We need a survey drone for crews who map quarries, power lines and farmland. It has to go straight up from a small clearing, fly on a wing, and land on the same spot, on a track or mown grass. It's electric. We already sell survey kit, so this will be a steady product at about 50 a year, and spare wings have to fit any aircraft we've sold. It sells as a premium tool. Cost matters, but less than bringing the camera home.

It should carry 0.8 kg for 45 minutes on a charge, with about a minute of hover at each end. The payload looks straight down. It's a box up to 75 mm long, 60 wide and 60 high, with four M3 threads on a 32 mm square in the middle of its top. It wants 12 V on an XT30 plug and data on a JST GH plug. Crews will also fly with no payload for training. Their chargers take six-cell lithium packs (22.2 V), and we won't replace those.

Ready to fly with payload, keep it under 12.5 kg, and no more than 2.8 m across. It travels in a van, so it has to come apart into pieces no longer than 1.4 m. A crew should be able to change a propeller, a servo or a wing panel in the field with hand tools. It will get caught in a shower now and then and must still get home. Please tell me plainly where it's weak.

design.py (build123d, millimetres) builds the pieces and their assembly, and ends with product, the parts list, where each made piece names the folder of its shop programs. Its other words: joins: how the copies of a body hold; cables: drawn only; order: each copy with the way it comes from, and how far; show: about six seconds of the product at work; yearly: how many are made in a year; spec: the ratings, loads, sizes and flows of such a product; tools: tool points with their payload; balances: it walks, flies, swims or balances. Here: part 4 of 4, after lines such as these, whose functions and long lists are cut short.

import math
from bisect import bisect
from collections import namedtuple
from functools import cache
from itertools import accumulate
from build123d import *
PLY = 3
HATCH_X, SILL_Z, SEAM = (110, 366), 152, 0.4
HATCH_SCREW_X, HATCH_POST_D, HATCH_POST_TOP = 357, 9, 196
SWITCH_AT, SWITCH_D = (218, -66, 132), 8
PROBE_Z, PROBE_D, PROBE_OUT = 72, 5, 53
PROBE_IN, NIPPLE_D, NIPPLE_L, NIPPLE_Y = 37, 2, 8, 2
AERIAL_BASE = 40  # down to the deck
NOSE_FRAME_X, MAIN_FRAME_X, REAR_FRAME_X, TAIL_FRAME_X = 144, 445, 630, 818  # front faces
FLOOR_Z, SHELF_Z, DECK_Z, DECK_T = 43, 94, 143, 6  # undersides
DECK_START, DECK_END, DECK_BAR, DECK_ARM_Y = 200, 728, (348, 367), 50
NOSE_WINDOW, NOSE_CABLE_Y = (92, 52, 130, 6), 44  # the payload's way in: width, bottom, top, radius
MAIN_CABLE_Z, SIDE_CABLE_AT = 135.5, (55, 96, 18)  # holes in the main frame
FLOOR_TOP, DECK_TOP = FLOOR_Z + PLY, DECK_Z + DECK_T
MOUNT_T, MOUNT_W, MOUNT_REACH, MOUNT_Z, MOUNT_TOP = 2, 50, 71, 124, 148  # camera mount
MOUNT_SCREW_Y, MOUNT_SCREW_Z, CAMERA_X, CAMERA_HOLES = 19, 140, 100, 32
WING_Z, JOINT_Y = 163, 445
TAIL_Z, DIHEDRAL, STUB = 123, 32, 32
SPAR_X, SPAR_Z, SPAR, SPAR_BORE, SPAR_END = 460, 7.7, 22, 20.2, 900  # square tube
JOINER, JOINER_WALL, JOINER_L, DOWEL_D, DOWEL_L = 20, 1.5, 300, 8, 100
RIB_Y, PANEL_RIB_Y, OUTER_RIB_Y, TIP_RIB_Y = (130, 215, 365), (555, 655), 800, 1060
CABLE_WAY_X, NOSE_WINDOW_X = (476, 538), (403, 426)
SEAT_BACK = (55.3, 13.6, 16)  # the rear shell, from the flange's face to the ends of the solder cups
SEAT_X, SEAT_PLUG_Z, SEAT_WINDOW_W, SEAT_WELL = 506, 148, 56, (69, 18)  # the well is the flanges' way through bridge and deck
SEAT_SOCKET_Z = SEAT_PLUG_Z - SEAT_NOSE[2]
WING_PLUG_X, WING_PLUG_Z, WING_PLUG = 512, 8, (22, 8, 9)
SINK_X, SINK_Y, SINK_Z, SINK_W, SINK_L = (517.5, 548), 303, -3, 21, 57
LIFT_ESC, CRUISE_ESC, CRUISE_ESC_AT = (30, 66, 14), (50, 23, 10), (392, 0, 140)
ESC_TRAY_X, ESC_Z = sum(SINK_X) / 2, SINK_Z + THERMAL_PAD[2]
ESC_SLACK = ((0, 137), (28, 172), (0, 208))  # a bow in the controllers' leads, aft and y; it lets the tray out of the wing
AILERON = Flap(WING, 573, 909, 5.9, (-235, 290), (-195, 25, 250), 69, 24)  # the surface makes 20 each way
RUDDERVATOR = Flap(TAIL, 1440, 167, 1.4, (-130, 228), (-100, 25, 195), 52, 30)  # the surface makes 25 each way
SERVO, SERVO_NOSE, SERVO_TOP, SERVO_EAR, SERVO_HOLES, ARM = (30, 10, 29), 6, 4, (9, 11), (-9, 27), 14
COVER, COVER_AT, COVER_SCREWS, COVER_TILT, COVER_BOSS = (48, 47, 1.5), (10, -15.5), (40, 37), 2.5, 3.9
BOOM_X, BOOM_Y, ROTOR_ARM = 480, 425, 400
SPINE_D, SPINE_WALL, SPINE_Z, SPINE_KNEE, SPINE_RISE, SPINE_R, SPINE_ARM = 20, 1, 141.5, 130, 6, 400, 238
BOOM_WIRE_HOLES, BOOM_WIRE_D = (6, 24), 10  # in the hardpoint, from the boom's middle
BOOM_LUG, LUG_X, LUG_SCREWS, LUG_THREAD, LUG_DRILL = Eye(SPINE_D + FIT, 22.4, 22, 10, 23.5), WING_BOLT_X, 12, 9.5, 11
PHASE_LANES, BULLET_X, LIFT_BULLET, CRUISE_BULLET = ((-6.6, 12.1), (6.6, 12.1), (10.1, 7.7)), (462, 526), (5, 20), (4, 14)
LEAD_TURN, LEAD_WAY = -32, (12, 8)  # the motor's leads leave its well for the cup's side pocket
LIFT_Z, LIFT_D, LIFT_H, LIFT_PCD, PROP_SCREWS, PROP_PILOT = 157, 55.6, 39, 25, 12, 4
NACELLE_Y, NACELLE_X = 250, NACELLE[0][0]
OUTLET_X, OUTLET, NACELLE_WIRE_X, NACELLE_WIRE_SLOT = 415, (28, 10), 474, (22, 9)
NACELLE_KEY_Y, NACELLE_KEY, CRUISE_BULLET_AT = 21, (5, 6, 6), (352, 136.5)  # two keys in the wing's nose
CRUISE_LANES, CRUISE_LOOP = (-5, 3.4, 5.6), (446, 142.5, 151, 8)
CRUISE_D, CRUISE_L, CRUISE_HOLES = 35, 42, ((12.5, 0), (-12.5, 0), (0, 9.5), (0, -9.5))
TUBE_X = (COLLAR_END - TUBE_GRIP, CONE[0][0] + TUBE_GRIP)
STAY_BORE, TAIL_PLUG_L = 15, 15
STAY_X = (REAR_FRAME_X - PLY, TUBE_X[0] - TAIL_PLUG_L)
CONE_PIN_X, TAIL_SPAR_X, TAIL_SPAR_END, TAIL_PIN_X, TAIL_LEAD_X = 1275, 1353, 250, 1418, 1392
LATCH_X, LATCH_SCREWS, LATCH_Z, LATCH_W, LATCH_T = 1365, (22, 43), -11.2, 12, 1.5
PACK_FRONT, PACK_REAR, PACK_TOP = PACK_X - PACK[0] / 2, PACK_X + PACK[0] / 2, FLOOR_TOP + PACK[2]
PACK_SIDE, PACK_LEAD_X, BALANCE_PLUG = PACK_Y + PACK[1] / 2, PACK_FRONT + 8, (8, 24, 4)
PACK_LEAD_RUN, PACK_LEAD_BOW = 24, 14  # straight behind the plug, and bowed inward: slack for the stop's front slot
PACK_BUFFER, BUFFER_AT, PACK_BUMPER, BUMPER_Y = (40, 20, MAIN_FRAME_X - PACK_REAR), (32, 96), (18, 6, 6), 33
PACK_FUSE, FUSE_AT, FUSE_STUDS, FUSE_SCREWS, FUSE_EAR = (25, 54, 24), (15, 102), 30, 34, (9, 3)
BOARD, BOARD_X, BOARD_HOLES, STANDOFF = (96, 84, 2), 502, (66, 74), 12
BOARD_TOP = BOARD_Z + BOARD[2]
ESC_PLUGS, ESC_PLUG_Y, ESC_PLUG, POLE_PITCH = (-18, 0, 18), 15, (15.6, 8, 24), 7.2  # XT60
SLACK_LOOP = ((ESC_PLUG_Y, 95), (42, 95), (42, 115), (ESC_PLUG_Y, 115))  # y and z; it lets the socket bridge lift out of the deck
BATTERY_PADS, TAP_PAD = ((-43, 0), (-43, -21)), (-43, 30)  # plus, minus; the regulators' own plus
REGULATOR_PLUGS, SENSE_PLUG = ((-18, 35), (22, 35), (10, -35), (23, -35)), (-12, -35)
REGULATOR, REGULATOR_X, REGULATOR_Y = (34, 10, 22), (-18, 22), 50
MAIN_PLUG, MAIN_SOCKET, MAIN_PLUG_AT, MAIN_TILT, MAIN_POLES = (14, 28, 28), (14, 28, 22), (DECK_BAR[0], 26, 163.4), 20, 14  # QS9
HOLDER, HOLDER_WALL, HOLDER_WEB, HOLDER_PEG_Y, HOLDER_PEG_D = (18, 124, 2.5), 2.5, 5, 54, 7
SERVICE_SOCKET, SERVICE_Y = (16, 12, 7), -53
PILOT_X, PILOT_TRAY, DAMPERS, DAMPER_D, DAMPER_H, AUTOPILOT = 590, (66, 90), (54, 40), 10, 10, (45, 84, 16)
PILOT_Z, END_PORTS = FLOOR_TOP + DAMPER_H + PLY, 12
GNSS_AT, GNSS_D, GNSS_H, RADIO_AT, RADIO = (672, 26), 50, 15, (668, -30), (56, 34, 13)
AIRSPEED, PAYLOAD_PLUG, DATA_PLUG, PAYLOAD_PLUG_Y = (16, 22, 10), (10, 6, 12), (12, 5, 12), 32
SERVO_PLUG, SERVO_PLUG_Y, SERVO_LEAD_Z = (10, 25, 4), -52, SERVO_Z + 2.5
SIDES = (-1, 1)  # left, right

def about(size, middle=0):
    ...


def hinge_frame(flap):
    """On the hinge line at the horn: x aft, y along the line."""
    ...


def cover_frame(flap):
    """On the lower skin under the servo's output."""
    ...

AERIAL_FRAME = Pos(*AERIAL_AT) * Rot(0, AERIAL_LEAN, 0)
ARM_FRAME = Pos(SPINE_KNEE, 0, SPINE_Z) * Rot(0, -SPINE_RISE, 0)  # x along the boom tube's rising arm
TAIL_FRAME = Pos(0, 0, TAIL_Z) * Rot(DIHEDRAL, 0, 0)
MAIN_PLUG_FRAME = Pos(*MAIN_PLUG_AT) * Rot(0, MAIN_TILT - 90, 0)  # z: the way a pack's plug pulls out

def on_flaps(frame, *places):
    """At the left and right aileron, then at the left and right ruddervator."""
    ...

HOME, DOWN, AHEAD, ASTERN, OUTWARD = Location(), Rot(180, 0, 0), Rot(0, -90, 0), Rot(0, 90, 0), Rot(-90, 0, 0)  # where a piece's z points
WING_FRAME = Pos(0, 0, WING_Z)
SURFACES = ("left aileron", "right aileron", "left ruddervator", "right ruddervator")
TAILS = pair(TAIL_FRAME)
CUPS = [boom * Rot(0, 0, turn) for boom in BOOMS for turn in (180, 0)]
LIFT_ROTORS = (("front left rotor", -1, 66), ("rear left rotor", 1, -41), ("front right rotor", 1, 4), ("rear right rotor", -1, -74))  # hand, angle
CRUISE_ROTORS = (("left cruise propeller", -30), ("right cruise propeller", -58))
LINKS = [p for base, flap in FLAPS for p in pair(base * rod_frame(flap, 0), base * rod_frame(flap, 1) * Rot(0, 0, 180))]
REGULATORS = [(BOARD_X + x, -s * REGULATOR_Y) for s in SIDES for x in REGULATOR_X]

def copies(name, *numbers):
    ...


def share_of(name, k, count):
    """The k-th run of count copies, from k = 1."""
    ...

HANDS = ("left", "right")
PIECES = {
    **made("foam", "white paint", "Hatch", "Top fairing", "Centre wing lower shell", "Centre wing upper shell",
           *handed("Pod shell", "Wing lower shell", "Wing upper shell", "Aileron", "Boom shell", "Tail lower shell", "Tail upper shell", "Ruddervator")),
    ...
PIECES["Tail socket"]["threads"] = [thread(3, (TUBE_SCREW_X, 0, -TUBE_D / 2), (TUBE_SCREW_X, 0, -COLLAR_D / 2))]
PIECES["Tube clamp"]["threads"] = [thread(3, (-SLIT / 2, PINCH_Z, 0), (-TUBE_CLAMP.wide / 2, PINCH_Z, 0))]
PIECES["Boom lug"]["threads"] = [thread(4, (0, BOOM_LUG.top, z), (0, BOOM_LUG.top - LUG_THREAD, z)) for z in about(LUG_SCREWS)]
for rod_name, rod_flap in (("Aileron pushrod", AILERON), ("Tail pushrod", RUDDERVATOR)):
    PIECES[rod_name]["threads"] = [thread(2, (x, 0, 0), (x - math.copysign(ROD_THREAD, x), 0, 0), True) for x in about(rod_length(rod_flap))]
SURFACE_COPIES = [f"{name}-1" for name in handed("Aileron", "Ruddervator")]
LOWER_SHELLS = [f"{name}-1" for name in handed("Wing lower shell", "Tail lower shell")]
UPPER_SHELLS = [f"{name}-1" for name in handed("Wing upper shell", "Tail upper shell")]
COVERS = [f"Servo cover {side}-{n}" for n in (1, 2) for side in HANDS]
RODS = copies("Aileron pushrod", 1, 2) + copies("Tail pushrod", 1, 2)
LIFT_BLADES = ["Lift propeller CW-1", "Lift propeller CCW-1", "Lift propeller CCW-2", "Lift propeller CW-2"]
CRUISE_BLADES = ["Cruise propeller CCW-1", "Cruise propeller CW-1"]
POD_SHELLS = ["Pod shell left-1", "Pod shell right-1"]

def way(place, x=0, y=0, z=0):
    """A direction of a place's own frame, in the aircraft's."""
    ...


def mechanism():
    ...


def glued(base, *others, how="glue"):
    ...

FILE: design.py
def joins():
    frames = ["Nose frame-1", "Main frame-1", "Rear frame-1", "Tail frame-1"]
    centre = ["Centre wing lower shell-1", "Centre wing upper shell-1"]
    # Glue is epoxy, but autopilot, radio, receiver, sensor, regulators, cruise controllers, pads, wing grips, loops and seal sit on adhesive tape
    # Joint ribs and spars cure on the joiner and dowel of one common jig, the boom's lugs in the wing, and potted plugs in their sockets, so that they line up.
    out = [
        *glued("Battery tray-1", *frames[:2], "Backing plate-1"),
        *glued("Avionics floor-1", *frames[1:3], "Backing plate-2", *share_of("Regulator", 1, 4)),
        *glued("Radio shelf-1", *frames[2:], "Radio-1", "Satellite receiver-1"),
        *glued("Wing deck-1", *frames[1:3], "Hatch nut-1", "Socket holder-1", "Antenna-1", *share_of("Deck nut", 1, 4), *copies("Pack pad", 1, 2),
               *copies("Bridge nut", 1, 2)),
        *glued("Socket holder-1", *copies("Main socket", 1, 2), "Service socket-1"),
        *glued("Socket bridge-1", *copies("Seat socket", 1, 2)),
        *glued("Plug plate-1", centre[0], *copies("Wing hardpoint", 1, 2), *copies("Seat plug", 1, 2)),
        *glued("Main frame-1", *copies("Pack buffer", 1, 2)),
        *glued("Nose frame-1", "Nose doubler-1", *share_of("Pack bumper", 1, 4)),
        *glued("Nose doubler-1", "Airspeed sensor-1", "Payload socket-1", "Data socket-1", *copies("Mount nut", 1, 2)),
        *glued("Port frame-1", *copies("Port insert", 1, 2), how="press"),  # inserts are knurled, and melted in
        *glued("Top fairing-1", *share_of("Fairing plug", 1, 4), how="press"),
        *glued(centre[1], *share_of("Well plug", 1, 8), *copies("Fairing plug", 1, 3), how="press"),
        *glued("Tail socket-1", "Tube clamp-1", how="clamp"),
        *glued("Battery tray-1", "Pack stop-1", how="rests"),
        *glued("Tail socket-1", "Tail frame-1", "Tail stay-1", "Tail receptacle-1"),
        *glued("Rear frame-1", "Tail stay-1"),
        *glued("Tail tube-1", "Tail plug-1"),
        *glued("Autopilot tray-1", "Autopilot-1"),
        *glued("Power board-1", *share_of("Controller plug", 1, 6), how="solder"),  # the lower halves only; the upper ones pull off
        *glued(POD_SHELLS[0], POD_SHELLS[1], "Switch panel-1"),
        *glued("Switch panel-1", "Safety switch-1"),
        *glued("Probe sleeve-1", "Pitot probe-1"),
        *glued("Hatch-1", "Hatch tongue-1", "Hatch post-1"),
        *glued(centre[1], centre[0], "Top fairing-1"),
        *glued("Tail cone-1", "Tail tube-1", "Cone pin-1", "Tail joiner-1", "Cone cap-1", *copies("Tail clip", 1, 2)),
    ]
    for k, side in enumerate(HANDS, 1):
        ribs, inner, outer = share_of("Rib", k, 5), 2 * k - 1, 2 * k
        out += [[f"Pack strap-{k}", pack, "tie"] for pack in copies("Battery pack", 1, 2)]  # drawn tight, shut by hook and loop
        out += glued(POD_SHELLS[k - 1], *frames, "Wing deck-1", *share_of("Backing plate", 1, 2), "Tail socket-1", "Probe sleeve-1", "Antenna-1",
                     "Nose doubler-1", "Port frame-1", *copies("Leg spacer", k, k + 2))
        out += glued(f"Backing plate-{k}", *share_of("Leg nut", k, 2)) + glued(f"Battery pack-{k}", f"Pack loop-{k}")
        for member in (f"Wing hardpoint-{k}", *ribs[:3], f"Boom hardpoint-{k}", f"Joint rib-{inner}"):
            out += glued(member, "Centre spar-1", "Centre rear spar-1", *centre)
        out += glued("Torque tube-1", f"Wing hardpoint-{k}", *ribs[:3], f"Boom hardpoint-{k}") + glued("Centre spar-1", centre[k - 1])
        out += glued(centre[0], f"Controller frame-{k}", f"Drain grommet-{k}", f"Joiner spacer-{inner}")
        out += glued(f"Nacelle-{k}", *centre, f"Cruise controller-{k}")
        out += glued(f"Boom hardpoint-{k}", *share_of("Boom sleeve", k, 4)) + glued(f"Wing hardpoint-{k}", *share_of("Wing sleeve", k, 2))
        out += glued(f"Boom tube-{k}", *share_of("Motor cup", k, 2), *share_of("Boom lug", k, 2), f"Boom shell left-{k}", f"Boom shell right-{k}")
        out += glued(f"Boom shell left-{k}", f"Boom shell right-{k}")
        shells = [LOWER_SHELLS[k - 1], UPPER_SHELLS[k - 1]]
        for member in (f"Joint rib-{outer}", *ribs[3:]):
            out += glued(member, f"Outer spar-{k}", f"Outer rear spar-{k}", *shells)
        out += glued(f"Outer rib-{k}", f"Outer spar-{k}", *shells) + glued(f"Tip spar-{k}", f"Outer spar-{k}", *shells)
        out += glued(f"Tip rib-{k}", f"Tip spar-{k}", *shells) + glued(shells[0], f"Joiner spacer-{outer}", f"Wing grip {side}-1") + glued(f"Outer spar-{k}", *shells)
        out += glued(f"Joint rib-{inner}", f"Wing socket-{k}") + glued(f"Joint rib-{outer}", f"Wing plug-{k}")
        out += glued(f"Outer rear spar-{k}", f"Wing dowel-{k}") + glued(f"Wing joiner-{k}", f"Joiner bar-{k}")
        shells = [LOWER_SHELLS[k + 1], UPPER_SHELLS[k + 1]]
        out += glued(f"Tail rib {side}-1", f"Tail spar-{k}", f"Tail pin-{k}", *shells) + glued(f"Tail spar-{k}", *shells)
        out += [[f"Strap insert-{inner}", "Tail cone-1", "press"], [f"Strap insert-{outer}", f"Tail rib {side}-1", "press"]]
    for k in range(1, 5):
        out += glued(LOWER_SHELLS[k - 1], UPPER_SHELLS[k - 1], f"Servo frame-{k}", *share_of("Hinge tongue", k, 3))
        out += glued(SURFACE_COPIES[k - 1], f"Horn-{k}", *share_of("Hinge fork", k, 3))
    return out


# ---------------------------------------------------------------- order of assembly

ABOVE, BELOW, FRONT, REAR, LEFT, RIGHT = [0, 0, 1], [0, 0, -1], [-1, 0, 0], [1, 0, 0], [0, -1, 0], [0, 1, 0]


def put(what, side=None, travel=40):
    return {"put": [what] if isinstance(what, str) else what, **({"from": side, "travel": travel} if side else {})}


def aside(name, steps, side, travel):
    """A group that is built aside and then put in."""
    return [{"group": name, "steps": steps}, put(f"@{name}", side, travel)]


def pod_steps():
    fuse = [put("Main frame-1"), put("Pack fuse-1", REAR), put(copies("Fuse screw", 1, 2), REAR), put(copies("Fuse washer", 1, 2), FRONT),
            put(copies("Fuse nut", 1, 2), FRONT), put(copies("Pack buffer", 1, 2), FRONT)]
    nose = [put("Nose frame-1"), put("Nose doubler-1", FRONT), put(share_of("Pack bumper", 1, 4), REAR),
            put([*copies("Mount nut", 1, 2), "Airspeed sensor-1", "Payload socket-1", "Data socket-1"], FRONT)]
    deck = [put("Wing deck-1"), put(["Hatch nut-1", *share_of("Deck nut", 1, 4), *copies("Bridge nut", 1, 2), *copies("Pack pad", 1, 2)], BELOW),
            put("Socket holder-1", ABOVE), put(copies("Main socket", 1, 2), way(MAIN_PLUG_FRAME, z=1)), put("Service socket-1", ABOVE)]
    steps = [
        put("Avionics floor-1"), put(share_of("Standoff", 1, 4) + share_of("Damper", 1, 4), ABOVE), put(share_of("Floor screw", 1, 8), BELOW),
        *aside("board", [put("Power board-1"), put(share_of("Controller plug", 1, 6), ABOVE)], ABOVE, 40),
        put(share_of("Board screw", 1, 4), ABOVE), put(share_of("Regulator", 1, 4), ABOVE, 60),
        put("Autopilot tray-1", ABOVE), put(share_of("Tray screw", 1, 4), ABOVE), put("Autopilot-1", ABOVE),
        *aside("fuse frame", fuse, FRONT, 40), put("Battery tray-1", FRONT), *aside("nose", nose, FRONT, 40),
        put("Rear frame-1", REAR), put("Radio shelf-1", REAR), put(["Satellite receiver-1", "Radio-1"], ABOVE, 60), put("Tail frame-1", REAR),
        *aside("stay", [put("Tail socket-1"), put("Tail receptacle-1", FRONT, 70), put("Tail stay-1", FRONT, 60)], REAR, 240),
        *aside("deck", deck, ABOVE, 60),
        *aside("bridge", [put("Socket bridge-1"), put(copies("Seat socket", 1, 2), ABOVE)], ABOVE, 40), put(copies("Bridge screw", 1, 2), ABOVE),
    ]
    for k in (1, 2):
        steps += aside(f"backing {k}", [put(f"Backing plate-{k}"), put(share_of("Leg nut", k, 2), ABOVE)], BELOW, 25)
    return steps + [
        put(POD_SHELLS[1], RIGHT, 160),
        *aside("probe", [put("Probe sleeve-1"), put("Pitot probe-1", REAR, 90)], LEFT, 40),  # its hoses go on while the pod is open
        *aside("port", [put("Port frame-1"), put(copies("Port insert", 1, 2), BELOW)], LEFT, 100),
        *aside("left side", [put(POD_SHELLS[0]), put("Switch panel-1", LEFT), put("Safety switch-1", LEFT)], LEFT, 160),
        put("Antenna-1", way(AERIAL_FRAME, z=1), 60), put(share_of("Leg spacer", 1, 4), BELOW), put(copies("Leg bracket", 1, 2), BELOW),
        *(put(share_of(name, 1, 4), BELOW) for name in ("Foot", "Foot sleeve", "Foot washer", "Leg screw")),
        put("Port cover-1", BELOW), put(copies("Port screw", 1, 2), BELOW), put("Tube clamp-1", REAR),
    ]


def loading_steps():
    """Through the hatch: the payload on its mount, each pack by its loop, the stop, the straps, and last the plugs."""
    slide = NOSE_FRAME_X + PLY + PACK_BUMPER[2] + 1 - PACK_FRONT
    steps = [{"put": ["Camera mount-1"], "path": [[110, 0, 0], [0, 0, 120]]}, put(copies("Mount screw", 1, 2), REAR)]
    for k in (1, 2):
        steps += [{"group": f"pack {k}", "steps": [put(f"Battery pack-{k}"), put([f"Pack loop-{k}", f"Balance plug-{k}"], ABOVE, 60)]},
                  {"put": [f"@pack {k}"], "path": [[slide, 0, 0], [0, 0, 170]]}]
    return steps + [
        put("Pack stop-1", ABOVE, 130),
        {"put": copies("Pack strap", 1, 2), "in_place": "threaded"},  # they stay in the tray, and are only shut here
        put(copies("Main plug", 1, 2), way(MAIN_PLUG_FRAME, z=1), 20),
    ]


def control_steps(k):
    """Hinges surface k to its panel, installs its servo and links the two."""
    cover, link = on_flaps(cover_frame, HOME)[k - 1], LINKS[2 * k - 2]
    along, line = way(link, z=1), on_flaps(hinge_frame, HOME)[k - 1]
    hinges = [put([f"Hinge tongue-{n}", f"Hinge fork-{n}"], way(line, x=-1)) for n in range(3 * k - 2, 3 * k + 1)]
    eyes = [put(parts, way(LINKS[n - 1], x=-1)) for n in (2 * k - 1, 2 * k) for parts in (f"Rod nut-{n}", [f"Link eye-{n}", f"Link ball-{n}"])]
    return [
        *aside(f"surface {k}", [put(SURFACE_COPIES[k - 1]), put(f"Horn-{k}", way(line, z=-1)), *hinges], way(line, x=1), 90),
        {"put": [f"Servo plug-{k}"], "path": [way(cover, y=(-1) ** k * (COVER_AT[1] - SERVO_PLUG_Y)), way(cover, z=-40)]},  # mated outside, and tucked in
        *aside(f"servo {k}", [put(COVERS[k - 1]), put([f"Servo case-{k}", f"Servo output-{k}"], way(cover, z=1)),
                              put(share_of("Ear screw", k, 2), along)], way(cover, z=-1), 40),
        put(share_of("Cover screw", k, 4), way(cover, z=-1)),
        *aside(f"rod {k}", [put(RODS[k - 1]), *eyes], way(line, z=-1), 40),
        put(share_of("Link screw", k, 2), along, 20), put(share_of("Link nut", k, 2), way(link, z=-1), 15),
    ]


def boom_steps(k):
    steps = [put(f"Boom tube-{k}"), {"put": share_of("Boom lug", k, 2), "along": f"Boom tube-{k}"}]
    for n in (2 * k - 1, 2 * k):
        arm = CUPS[n - 1] * ARM_FRAME
        steps += [put(f"Motor cup-{n}", way(arm, x=1), 60), put(f"Cup screw-{n}", way(arm, z=-1), 50), put(f"Cup nut-{n}", way(arm, z=1)),
                  put([f"Lift motor {part}-{n}" for part in ("base", "stator", "bell")] + share_of("Lift motor bearing", n, 2), ABOVE),
                  put(f"Motor plate-{n}", BELOW), put(share_of("Lift screw", n, 4), BELOW)]
    return steps + [put(share_of("Lift bullet", k, 6), ABOVE), put(f"Boom shell left-{k}", LEFT), put(f"Boom shell right-{k}", RIGHT)]


def centre_wing_steps():
    """The lower shell is the jig: ribs and hardpoints stand in its grooves, and the tubes are threaded through them."""
    steps = [put("Centre wing lower shell-1"), put(copies("Controller frame", 1, 2), ABOVE)]
    for k in (1, 2):
        steps += [put([f"Wing hardpoint-{k}", *share_of("Rib", k, 5)[:3], f"Boom hardpoint-{k}"], ABOVE),
                  put(share_of("Boom sleeve", k, 4) + share_of("Wing sleeve", k, 2), ABOVE)]
    steps += [put("Plug plate-1", ABOVE), put(copies("Seat plug", 1, 2), BELOW), put("Torque tube-1", RIGHT, 2 * JOINT_Y + 10),
              put(copies("Joint rib", 1, 3), ABOVE), put("Wing socket-1", LEFT), put("Wing socket-2", RIGHT),
              *(put(tube, RIGHT, 2 * JOINT_Y + 10) for tube in ("Centre spar-1", "Centre rear spar-1")),
              put("Centre wing upper shell-1", ABOVE), put("Top fairing-1", ABOVE), put(copies("Drain grommet", 1, 2) + copies("Joiner spacer", 1, 3), BELOW)]
    for k, out in ((1, LEFT), (2, RIGHT)):
        motor = [f"Cruise motor {part}-{k}" for part in ("base", "stator", "bell")] + share_of("Cruise motor bearing", k, 2)
        tray = [put(f"Controller tray-{k}"), put(share_of("Heat sink", k, 2), BELOW), put(share_of("Thermal pad", k, 2), ABOVE),
                put(share_of("Lift controller", k, 2), ABOVE), put(share_of("Sink screw", k, 4), BELOW)]
        nacelle = [put(f"Nacelle-{k}"), {"put": [f"Cruise controller-{k}"], "path": [[0, 0, 18], [-100, 0, 0]]},
                   {"put": share_of("Cruise bullet", k, 3), "path": [[0, 0, 18], [-60, 0, 0]]}]
        steps += [
            *aside(f"controllers {k}", tray, BELOW, 40), put(share_of("Bay screw", k, 4), BELOW),
            *aside(f"joiner {k}", [put(f"Wing joiner-{k}"), put(f"Joiner bar-{k}", out, JOINER_L)], out, JOINER_L), put(f"Joiner screw-{2 * k - 1}", BELOW),
            *aside(f"nacelle {k}", nacelle, [-1, 0, -0.1], 150),
            *aside(f"cruise drive {k}", [put(f"Firewall-{k}"), put(motor, REAR), put(share_of("Cruise screw", k, 4), FRONT)], FRONT, 60),
            put(share_of("Firewall screw", k, 4), FRONT),
            *aside(f"boom {k}", boom_steps(k), BELOW, 80), put(share_of("Boom screw", k, 4), ABOVE), put(share_of("Well plug", k, 4), ABOVE),
        ]
    return steps


def outer_wing_steps(k, inward):
    ribs = [f"Joint rib-{2 * k}", *share_of("Rib", k, 5)[3:], f"Outer rib-{k}", f"Tip rib-{k}"]
    return [
        put(LOWER_SHELLS[k - 1]), put([*ribs, f"Servo frame-{k}"], ABOVE), put(f"Outer spar-{k}", inward, SPAR_END - JOINT_Y + 10),
        put(f"Outer rear spar-{k}", inward, 230), put(f"Wing dowel-{k}", inward, 60), put(f"Wing plug-{k}", inward), put(f"Tip spar-{k}", ABOVE),
        put(UPPER_SHELLS[k - 1], ABOVE), put([f"Joiner spacer-{2 * k}", f"Wing grip {HANDS[k - 1]}-1"], BELOW), *control_steps(k),
    ]


def tail_steps():
    steps = [put("Tail cone-1"), put("Tail tube-1", FRONT, 100), put("Cone pin-1", ABOVE), put("Tail joiner-1", ABOVE, 60),
             put("Cone cap-1", ABOVE), put("Tail plug-1", FRONT), put(copies("Tail clip", 1, 2), REAR)]
    for k, side in enumerate(HANDS, 1):
        up, down, out, inward = (way(TAILS[k - 1], 0, y * SIDES[k - 1], z) for y, z in ((0, 1), (0, -1), (1, 0), (-1, 0)))
        panel_steps = [put(f"Tail rib {side}-1"), put(f"Strap insert-{2 * k}", down), put(f"Tail spar-{k}", out), put(f"Tail pin-{k}", inward),
                       put(LOWER_SHELLS[k + 1], down), put(f"Servo frame-{k + 2}", up), put(UPPER_SHELLS[k + 1], up), *control_steps(k + 2),
                       put(f"Servo plug-{k + 4}", inward)]
        steps += [put(f"Strap insert-{2 * k - 1}", down), *aside(f"{side} tail panel", panel_steps, out, 100),
                  put(f"Tail strap-{k}", down), put(share_of("Strap screw", k, 2), down)]
    return steps


def order():
    hatch = [put("Hatch-1"), put("Hatch seal-1", BELOW, 60), put("Hatch tongue-1", BELOW), put("Hatch post-1", BELOW, 60)]
    return [
        *pod_steps(), *aside("tail", tail_steps(), REAR, 100), put("Tube screw-1", ABOVE), put("Pinch screw-1", RIGHT),
        *aside("centre wing", centre_wing_steps(), ABOVE, 120), put(share_of("Wing bolt", 1, 4), ABOVE, 70), put(share_of("Fairing plug", 1, 4), ABOVE),
        *aside("left wing", outer_wing_steps(1, RIGHT), LEFT, 220), *aside("right wing", outer_wing_steps(2, LEFT), RIGHT, 220),
        put(copies("Joiner screw", 2, 4), BELOW),
        put(LIFT_BLADES, ABOVE), put(share_of("Clamp plate", 1, 4), ABOVE), put(share_of("Clamp screw", 1, 8), ABOVE),
        *(put(parts, FRONT) for parts in (copies("Hub driver", 1, 2), CRUISE_BLADES, copies("Hub washer", 1, 2), copies("Hub nut", 1, 2))),
        *loading_steps(),
        {"group": "hatch", "steps": hatch},
        {"put": ["@hatch"], "turn": {"at": [HATCH_X[0], 0, SILL_Z + 12], "axis": [0, -1, 0], "angle": 12}, "path": [[15, 0, 6], [0, 0, 80]]},
        put("Hatch screw-1", ABOVE, 70),
    ]


# ---------------------------------------------------------------- cables

def lead(d, colour, *corners):
    """A cable along straight runs, with a bend of up to four diameters' radius at each corner."""
    points = [Vector(c) for c in corners]
    runs = [b - a for a, b in zip(points, points[1:])]
    through = [(points[0], runs[0])]
    for k, (corner, before, after) in enumerate(zip(points[1:], runs, runs[1:])):
        room = min(before.length * (0.48 if k else 0.9), after.length * (0.48 if k < len(runs) - 2 else 0.9))
        reach = min(max(4 * d * math.tan(math.radians(before.get_angle(after)) / 2), d), room)
        through += [(corner - before.normalized() * reach, before), (corner + after.normalized() * reach, after)]
    through.append((points[-1], runs[-1]))
    return {"d": d, "finish": f"{colour} rubber", "through": [["airframe", list(p), list(t.normalized())] for p, t in through]}


def servo_lead(*corners):
    """Return, supply and signal cores side by side."""
    return [lead(1.1, colour, *(Vector(c) + Vector(0.8, 0.8, 0.8) * k for c in corners)) for k, colour in ((-1, "brown"), (0, "red"), (1, "orange"))]


def to_servo(base, flap, s, *corners):
    """A servo's extension along corners to its plug, and its own lead from there."""
    spots = [(base * cover_frame(flap) * Pos(COVER_AT[0], y, SERVO_LEAD_Z)).position for y in (*about(SERVO_PLUG[1], SERVO_PLUG_Y), -SERVO_TOP - SERVO[2])]
    spots = [(p.X, s * p.Y, p.Z) for p in spots]
    return servo_lead(*corners, spots[0]) + servo_lead(*spots[1:])


def pilot_end(x, side, *corners):
    """Along corners to a socket in the autopilot's left (-1) or right (1) end."""
    x, y, z = PILOT_X + x, side * AUTOPILOT[1] / 2, PILOT_Z + AUTOPILOT[2] / 2
    return [*corners, (x, y + side * 13, corners[-1][2]), (x, y + side * 13, z), (x, y - side, z)]


def pilot_port(row, y, rise):
    """Up from a socket in the autopilot's front (-1) or rear (1) row."""
    x = PILOT_X + row * (AUTOPILOT[0] / 2 - 6)
    return [(x, y, PILOT_Z + AUTOPILOT[2] - 1), (x, y, rise)]


def lift_phases(s):
    """From each controller down through the hardpoint to its bullets, and the motor's own leads from there along the outside of the tube."""
    run, start, pads = WING_Z + SPAR_Z - 0.5, SINK_Y + LIFT_ESC[1] / 2, WING_Z + ESC_Z + LIFT_ESC[2] / 2
    out = []
    for end, sink, hole, bullet, cup in zip(SIDES, SINK_X, BOOM_WIRE_HOLES, BULLET_X, CUPS[1 + s:]):
        for phase, colour, (y, z) in zip((-1, 0, 1), ("red", "yellow", "black"), PHASE_LANES):
            x, drop = BOOM_X + hole - end * (1.8 * phase + 1), s * BOOM_Y + end * (-2, 1.6, -0.8)[phase + 1]
            pad, level, lane = sink - end * 8 * phase, run + 2 + s * end * (-3, 3, 0)[phase + 1], (s * BOOM_Y + end * y, SPINE_Z + z)
            out.append(lead(3, colour, (pad, s * start, pads), (pad, s * (start + 10), run), (x, s * (RIB_Y[2] + 12), level - 1),
                            (x, drop, level - 1), (x, drop, SPINE_Z + 12 + 0.8 * phase), (bullet - end * LIFT_BULLET[1] / 2, *lane)))
            turns = ((40, 11.7, 40 + 17 * phase), (95, 11.8, 62 + 17 * phase), (160, 13.5, 90 + 15 * phase), (200, 17, 90 + 12 * phase))
            on_arm = [ARM_FRAME * Rot(-angle, 0, 0) * Pos(along, 0, radius) for along, radius, angle in turns]
            low = (y * 1.07, z - (1.8 if phase == 1 else 2.9))  # under the wing's belly
            on_tube = [Pos(abs(bullet - BOOM_X) + LIFT_BULLET[1] / 2, y, SPINE_Z + z), Pos(abs(LUG_X[end > 0] - BOOM_X) + 14, y, SPINE_Z + z),
                       *(Pos(along, low[0], SPINE_Z + low[1]) for along in (abs(LUG_X[end > 0] - BOOM_X) + 28, 112))]
            over = [Pos(SPINE_KNEE + 8, 0, SPINE_Z + 13.5)] * (y < 0)
            outlet = [Pos(ROTOR_ARM, 0, LIFT_Z + 3) * Rot(0, 0, LEAD_TURN) * Pos(-radius, 3.1 * phase) for radius in (LIFT_D / 2 + 11, LIFT_D / 2)]
            out.append(lead(3, colour, *((cup * place).position for place in (*on_tube, *over, *on_arm, *outlet))))
    return out

def wing_cables(s):
    """Supply and signal wires of one side's three motors and its aileron, on both sides of the wing's seat plug, and the cruise motor's phases."""
    run, over, plug_top = WING_Z + SPAR_Z - 0.5, WING_Z + SPAR_Z + 3.5, BOARD_TOP + ESC_PLUG[2]
    (inboard, outboard), seat = about(LIFT_ESC[1], SINK_Y), s * ESC_PLUG_Y
    below, above = SEAT_SOCKET_Z - SEAT_BACK[2], SEAT_PLUG_Z + SEAT_BACK[2]
    pads, cruise_z = WING_Z + ESC_Z + LIFT_ESC[2] / 2, CRUISE_ESC_AT[2] + CRUISE_ESC[2] / 2
    cruise_front, cruise_rear = about(CRUISE_ESC[0], CRUISE_ESC_AT[0])
    out = []

    def to_nacelle(x, z, y):
        return [(x, s * (y - 25), z), (NACELLE_WIRE_X + 7, s * y, z), (NACELLE_WIRE_X - 1, s * y, WING_Z - 13),
                (cruise_rear + 20, s * y, cruise_z), (cruise_rear, s * y, cruise_z)]

    def to_sink(x, z, pad):
        return [*((x + bow, s * y, z) for bow, y in ESC_SLACK), (x, s * (RIB_Y[1] + 10), z), (pad, s * (inboard - 14), z), (pad, s * inboard, pads)]

    for pole, colour in ((-1, "red"), (1, "black")):
        for k, plug in enumerate(ESC_PLUGS):
            x, d = BOARD_X + plug + pole * POLE_PITCH / 2, 3.2 if k else 2
            rest = to_sink(x, run + 1.5, SINK_X[k - 1] + pole * 5) if k else to_nacelle(x, run + 1.5, NACELLE_Y + pole * 2.2)
            out += [lead(d, colour, *((x, s * y, z) for y, z in ((ESC_PLUG_Y, plug_top), *SLACK_LOOP, (ESC_PLUG_Y, below)))),
                    lead(d, colour, (x, seat, above), (x, seat + s * 2, run + 2), *rest)]
    for k in range(4):
        x, y, z = CABLE_WAY_X[1] - 11 + 1.7 * k, s * (4.5 + 9 * k), 108 + 3 * k
        riser = [*pilot_port(-1, y, z), (x + 24, s * 45, z), (x, s * 45, z), (x, seat, z), (x, seat, below)]
        inside = [(x, seat, above), (x, seat, over)]
        if k == 0:
            out += [lead(1.4, "white", *riser), lead(1.4, "white", *inside, (x, s * (RIB_Y[0] + 10), over), *to_nacelle(NACELLE_WIRE_X + 10, over, NACELLE_Y))]
        elif k < 3:
            out += [lead(1.4, "white", *riser), lead(1.4, "white", *inside, *to_sink(x, over, SINK_X[k - 1]))]
        else:
            out += servo_lead(*riser) + servo_lead(
                *inside, (x, s * (RIB_Y[1] + 5), over + 1), (SINK_X[0], s * (inboard - 8), over + 4), (WING_PLUG_X, s * (outboard + 6), over + 4),
                (WING_PLUG_X, s * (RIB_Y[2] - 5), over + 1), (WING_PLUG_X, s * (JOINT_Y - WING_PLUG[2]), WING_Z + WING_PLUG_Z))
    slack = [(x, s * (OUTER_RIB_Y + y), run) for x, y in ((WING_PLUG_X, 7), (478, 7), (478, 16), (550, 16), (550, 25), (522, 25))]
    out += to_servo(WING_FRAME, AILERON, s, (WING_PLUG_X, s * (JOINT_Y + WING_PLUG[2]), WING_Z + WING_PLUG_Z), *slack)
    (front, rear), low, under = about(CRUISE_BULLET[1], CRUISE_BULLET_AT[0]), CRUISE_BULLET_AT[1], WING_Z - CRUISE_D / 2
    # The loop lets the bullets out of the nacelle's mouth; it is drawn back through the air outlet as the motor goes in.
    turn, bottom, top, lean = CRUISE_LOOP
    for phase, colour, lane in zip((-1, 0, 1), ("red", "yellow", "black"), CRUISE_LANES):
        y, outlet = (s * NACELLE_Y + pitch * phase for pitch in (CRUISE_BULLET[0] + 1, 2.2))
        inner, pad, outer = (s * NACELLE_Y + lane + math.copysign(share * lean, lane) for share in (0, 0.5, 1))
        out += [lead(2, colour, (cruise_rear, pad, top - 3), (cruise_rear + 12, outer, top), (turn, outer, top), (turn, inner, bottom),
                     (cruise_rear, inner, low + 2), (cruise_front + 5, inner, low), (rear, y, low)),
                lead(2, colour, (front, y, low), (NACELLE_X + 16, y, low + 1), (NACELLE_X + 7, outlet, under - 2), (NACELLE_X + 1, outlet, under))]
    return out + lift_phases(s)


def tail_cables(s):
    """A loop in the keel lets the panel come off its joiner before the root's plug is parted; one in the panel lets the servo's plug out."""
    def in_panel(*spots):
        return [(TAILS[s > 0] * Pos(x, s * span)).position for x, span in spots]

    y, low, (inner, outer) = s * 4, TAIL_Z - 5, about(SERVO_PLUG[1], STUB)
    keel = [(x, s * 1.8, z) for x, z in ((LATCH_X + 14, 100), (1445, 100), (1445, 112), (TAIL_LEAD_X, 112))]
    slack = in_panel((TAIL_LEAD_X, outer), (TAIL_LEAD_X, 60), (1422, 60), (1422, 70), (1368, 70), (1368, 80), (1400, 80))
    return [*servo_lead(*pilot_port(1, s * 4.5, TAIL_Z), (STAY_X[1], y, TAIL_Z)),
            *servo_lead((TUBE_X[0] + TAIL_PLUG_L, y, TAIL_Z), (CONE_PIN_X, y, low), (TUBE_X[1] + 4, y, low), (TAIL_SPAR_X - 5, y, low - 5), *keel,
                        *in_panel((TAIL_LEAD_X, 4), (TAIL_LEAD_X, inner))),
            *to_servo(TAIL_FRAME, RUDDERVATOR, s, *slack)]


def battery_cables():
    """Each pack to its own plug; behind the sockets the series link, the minus lead, and the plus lead through the fuse."""
    def pole(s, side, along):
        spot = (MAIN_PLUG_FRAME * Pos(0, 0, along)).position
        return spot.X, s * spot.Y + side * MAIN_POLES / 2, spot.Z

    def aft(s):
        y = pole(s, s, 0)[1]
        return [pole(s, s, back), pole(s, s, back - 44), (stud_x, y, MAIN_CABLE_Z - 2)]

    back, stud_x = -MAIN_SOCKET[2], MAIN_FRAME_X + PLY + PACK_FUSE[2] - 6
    (plus, minus), tap = ((BOARD_X + x, y, BOARD_TOP) for x, y in BATTERY_PADS), (BOARD_X + TAP_PAD[0], TAP_PAD[1], BOARD_TOP)
    (bottom, top), (fused, live) = about(PACK_FUSE[0], FUSE_AT[1]), about(FUSE_STUDS, FUSE_AT[0])
    out = [lead(5.5, "blue", pole(-1, 1, back), pole(-1, 1, back - 26), pole(1, -1, back - 26), pole(1, -1, back)),
           lead(5.5, "red", *aft(1), (stud_x, live, top)), lead(5.5, "red", (plus[0], fused, bottom), plus),
           lead(5.5, "black", *aft(-1), (minus[0], minus[1], bottom - 10), minus), lead(2, "red", (tap[0], live, bottom), tap)]
    for s in SIDES:
        for side, colour in ((-1, "black"), (1, "red")):
            _, y, z = bend = pole(s, side, MAIN_PLUG[2] + PACK_LEAD_RUN)
            out.append(lead(5.5, colour, (PACK_LEAD_X, y, PACK_TOP), (PACK_LEAD_X, y - s * PACK_LEAD_BOW, z), bend, pole(s, side, MAIN_PLUG[2])))
        y = s * MAIN_PLUG_AT[1]
        out.append(lead(2, "white", (PACK_LEAD_X - 4, y, PACK_TOP), (PACK_LEAD_X - 2, y, PACK_TOP + 3), (PACK_LEAD_X + 12 - BALANCE_PLUG[0] / 2, y, PACK_TOP + BALANCE_PLUG[2] / 2)))
    return out


def pod_cables():
    def from_nose(side, y, z, level):
        """From a case on the nose frame's top bar, through its hole, and aft beside the packs through the main frame."""
        bar, hole, wall = NOSE_FRAME_X - PLY - 8, side * NOSE_CABLE_Y, side * SIDE_CABLE_AT[0]
        z += MOUNT_SCREW_Z
        return [(bar, side * y, z), (bar, hole, z), (NOSE_FRAME_X + PLY + 2, hole, z), (NOSE_FRAME_X + PLY + 5, side * 51, z - 10),
                (NOSE_FRAME_X + 40, wall, level), (MAIN_FRAME_X + 12, wall, level)]

    top, level, wall = FLOOR_TOP + REGULATOR[2], SIDE_CABLE_AT[1], -SIDE_CABLE_AT[0]
    shelf, elbow = SHELF_Z + 12, (AERIAL_FRAME * Pos(0, 0, -AERIAL_BASE - 9)).position
    out = battery_cables()
    for (x, y), (plug_x, plug_y) in zip(REGULATORS, REGULATOR_PLUGS):
        out.append(lead(2, "red", (BOARD_X + plug_x, plug_y, BOARD_TOP), (BOARD_X + plug_x, plug_y, top + 12), (x, y, top + 12), (x, y, top)))
    for k, (x, y) in enumerate(REGULATORS[:2]):  # autopilot and servo rails
        out.append(lead(2, "red", (x + 10, y, top), (x + 10, y, 94 - 5 * k), (PILOT_X, y, 94 - 5 * k), *pilot_port(1, 22.5 + 9 * k, 94 - 5 * k)[::-1]))
    (payload, y), (spare, _) = REGULATORS[2:]
    sensor, service = NOSE_FRAME_X - PLY - AIRSPEED[2], DECK_TOP + HOLDER[2] + SERVICE_SOCKET[2] / 2
    out += [
        lead(2, "red", *from_nose(-1, PAYLOAD_PLUG_Y + PAYLOAD_PLUG[1] / 2, -1.2, level - 5), (payload - 10, y, level - 5), (payload - 10, y, top)),
        lead(2, "red", *pilot_end(-END_PORTS, -1, (spare + 10, y, top), (spare + 10, y, top + 16))),
        lead(2, "grey", *pilot_end(0, 1, *from_nose(1, PAYLOAD_PLUG_Y + DATA_PLUG[1] / 2, 0, level + 3))),
        lead(2, "grey", (BOARD_X + SENSE_PLUG[0], SENSE_PLUG[1], BOARD_TOP), (BOARD_X + SENSE_PLUG[0], SENSE_PLUG[1], 90), *pilot_port(1, -22.5, 90)[::-1]),
        lead(2, "grey", (sensor + 2, -AIRSPEED[1] / 2, MOUNT_SCREW_Z + 6.5), (sensor + 2, -PAYLOAD_PLUG_Y - 5, MOUNT_SCREW_Z + 6.5),
             *from_nose(-1, 0, 1.2, level - 2)[1:], (PILOT_X - 20, wall, level - 2), *pilot_port(1, -31.5, level - 2)[::-1]),
        lead(1.4, "grey", *pilot_end(0, -1, (SWITCH_AT[0], SWITCH_AT[1] + 10, SWITCH_AT[2] - SWITCH_D / 2), (SWITCH_AT[0], wall, level + 2))),
        lead(2, "black", *pilot_end(END_PORTS, -1, (HATCH_SCREW_X + SERVICE_SOCKET[0] / 2, SERVICE_Y, service), (DECK_BAR[1] + 8, SERVICE_Y + 3, service - 2),
                                    (390, -41, DECK_TOP), (402, -41, DECK_Z - 4), (415, wall, DECK_Z - 5), (430, wall, level + 5))),
        lead(2, "grey", *pilot_port(1, 13.5, shelf), (REAR_FRAME_X - 6, 30, shelf), (GNSS_AT[0] - GNSS_D / 2, GNSS_AT[1], shelf)),
        lead(2, "grey", *pilot_port(1, -13.5, shelf), (REAR_FRAME_X - 6, RADIO_AT[1], shelf), (RADIO_AT[0] - RADIO[0] / 2, RADIO_AT[1], shelf)),
        lead(2, "black", (RADIO_AT[0] + RADIO[0] / 2, RADIO_AT[1], shelf), (elbow.X, RADIO_AT[1], shelf), (elbow.X, RADIO_AT[1], elbow.Z), elbow,
             (AERIAL_FRAME * Pos(0, 0, -AERIAL_BASE)).position),  # coaxial
    ]
    for s in SIDES:  # total and static pressure hoses, along the roof of the nose and over the camera
        out.append(lead(3, "clear", (PROBE_IN, s * NIPPLE_Y, PROBE_Z), (PROBE_IN + 12, s * NIPPLE_Y, PROBE_Z), (PROBE_IN + 14, s * 5, 122),
                        (PROBE_IN + 40, s * 5, MOUNT_SCREW_Z), (sensor, s * 5, MOUNT_SCREW_Z)))
    return out


def flight(lift_turns, cruise_turns, roll, pitch, seconds):
    move = {name: hand * 360 * lift_turns for name, hand, _ in LIFT_ROTORS}
    move |= {name: -s * 360 * cruise_turns for s, (name, _) in zip(SIDES, CRUISE_ROTORS)}
    sticks = (roll * AILERON.servo_travel,) * 2 + (-pitch * RUDDERVATOR.servo_travel, pitch * RUDDERVATOR.servo_travel)
    return {"move": move | {f"{name} servo": stick for name, stick in zip(SURFACES, sticks)}, "seconds": seconds, "steady": True}


product = {
    "name": "VTOL fixed-wing drone",
    "yearly": 50,
    "pieces": PIECES,
    **mechanism(),
    "joins": joins(),
    "order": order(),
    # Main rail: two 6S packs, each with its own plug and balance lead, in series behind the sockets: 44.4 V, 8 AWG through a 200 A fuse to the power board.
    #   It carries 41 A in hover and 135 A at the drives' rated torque and full speed. The controllers' current limits, 40 A a lift motor
    #   and 14 A a cruise motor, make 188 A in all, for which plugs, fuse and board are sized.
    #   Each lift motor: XT60, 14 AWG pair through the seat plug, 60 A controller on its heat sink, three 14 AWG phases with bullets along the boom tube.
    #   Each cruise motor: XT60, 18 AWG pair through the seat plug, 20 A controller in the nacelle, three 18 AWG phases with bullets.
    # The regulators are fed ahead of the main fuse, through 5 A on the board and 2 A each: if it opens, the aircraft still glides under control.
    # Regulator-1: 5.3 V 3 A to the autopilot, which feeds satellite receiver, radio and airspeed sensor, and reads the board's current and voltage.
    # Regulator-2: 7.4 V 6 A to the autopilot's servo rail, which is apart from its own supply; a three-core lead runs to each servo and its potentiometer.
    # Regulator-3: 12 V 3 A to the payload socket in the nose; the data socket beside it has the autopilot's trigger and serial lines.
    # Regulator-4: 5.3 V 3 A to the autopilot's second supply input.
    # The autopilot sends each controller its signal pair, and has its USB port at the service socket under the hatch.
    # The safety switch gates all six controllers; either main plug, pulled, makes the whole aircraft dead.
    # Regulator, balance, signal and sensor leads have two to nine cores, and are drawn as one cable each
    # The small plugs on board and autopilot are left out
    "cables": [*pod_cables(), *(cable for s in SIDES for cable in wing_cables(s) + tail_cables(s))],
    "tools": [{"on": "Camera mount-1", "at": [CAMERA_X, 14, MOUNT_Z], "payload_kg": 0.8}],
    "balances": True,  # it flies
    "show": [flight(4, 0, 0, 0, 1.5), flight(8, 4, 0, 0.5, 1.5), flight(8, 7, 1, 1, 1), flight(8, 11, -1, -1, 1.3), flight(8, 13, 0, 0, 0.7)],
    # The length runs from probe to tail, without the blades; the watts are the mean of a flight.
    "spec": {"grams": 9200, "size": [1553, 2500, None], "volts": 44.4, "watts": 550, "run_hours": 0.75, "use": "outdoor"},
}
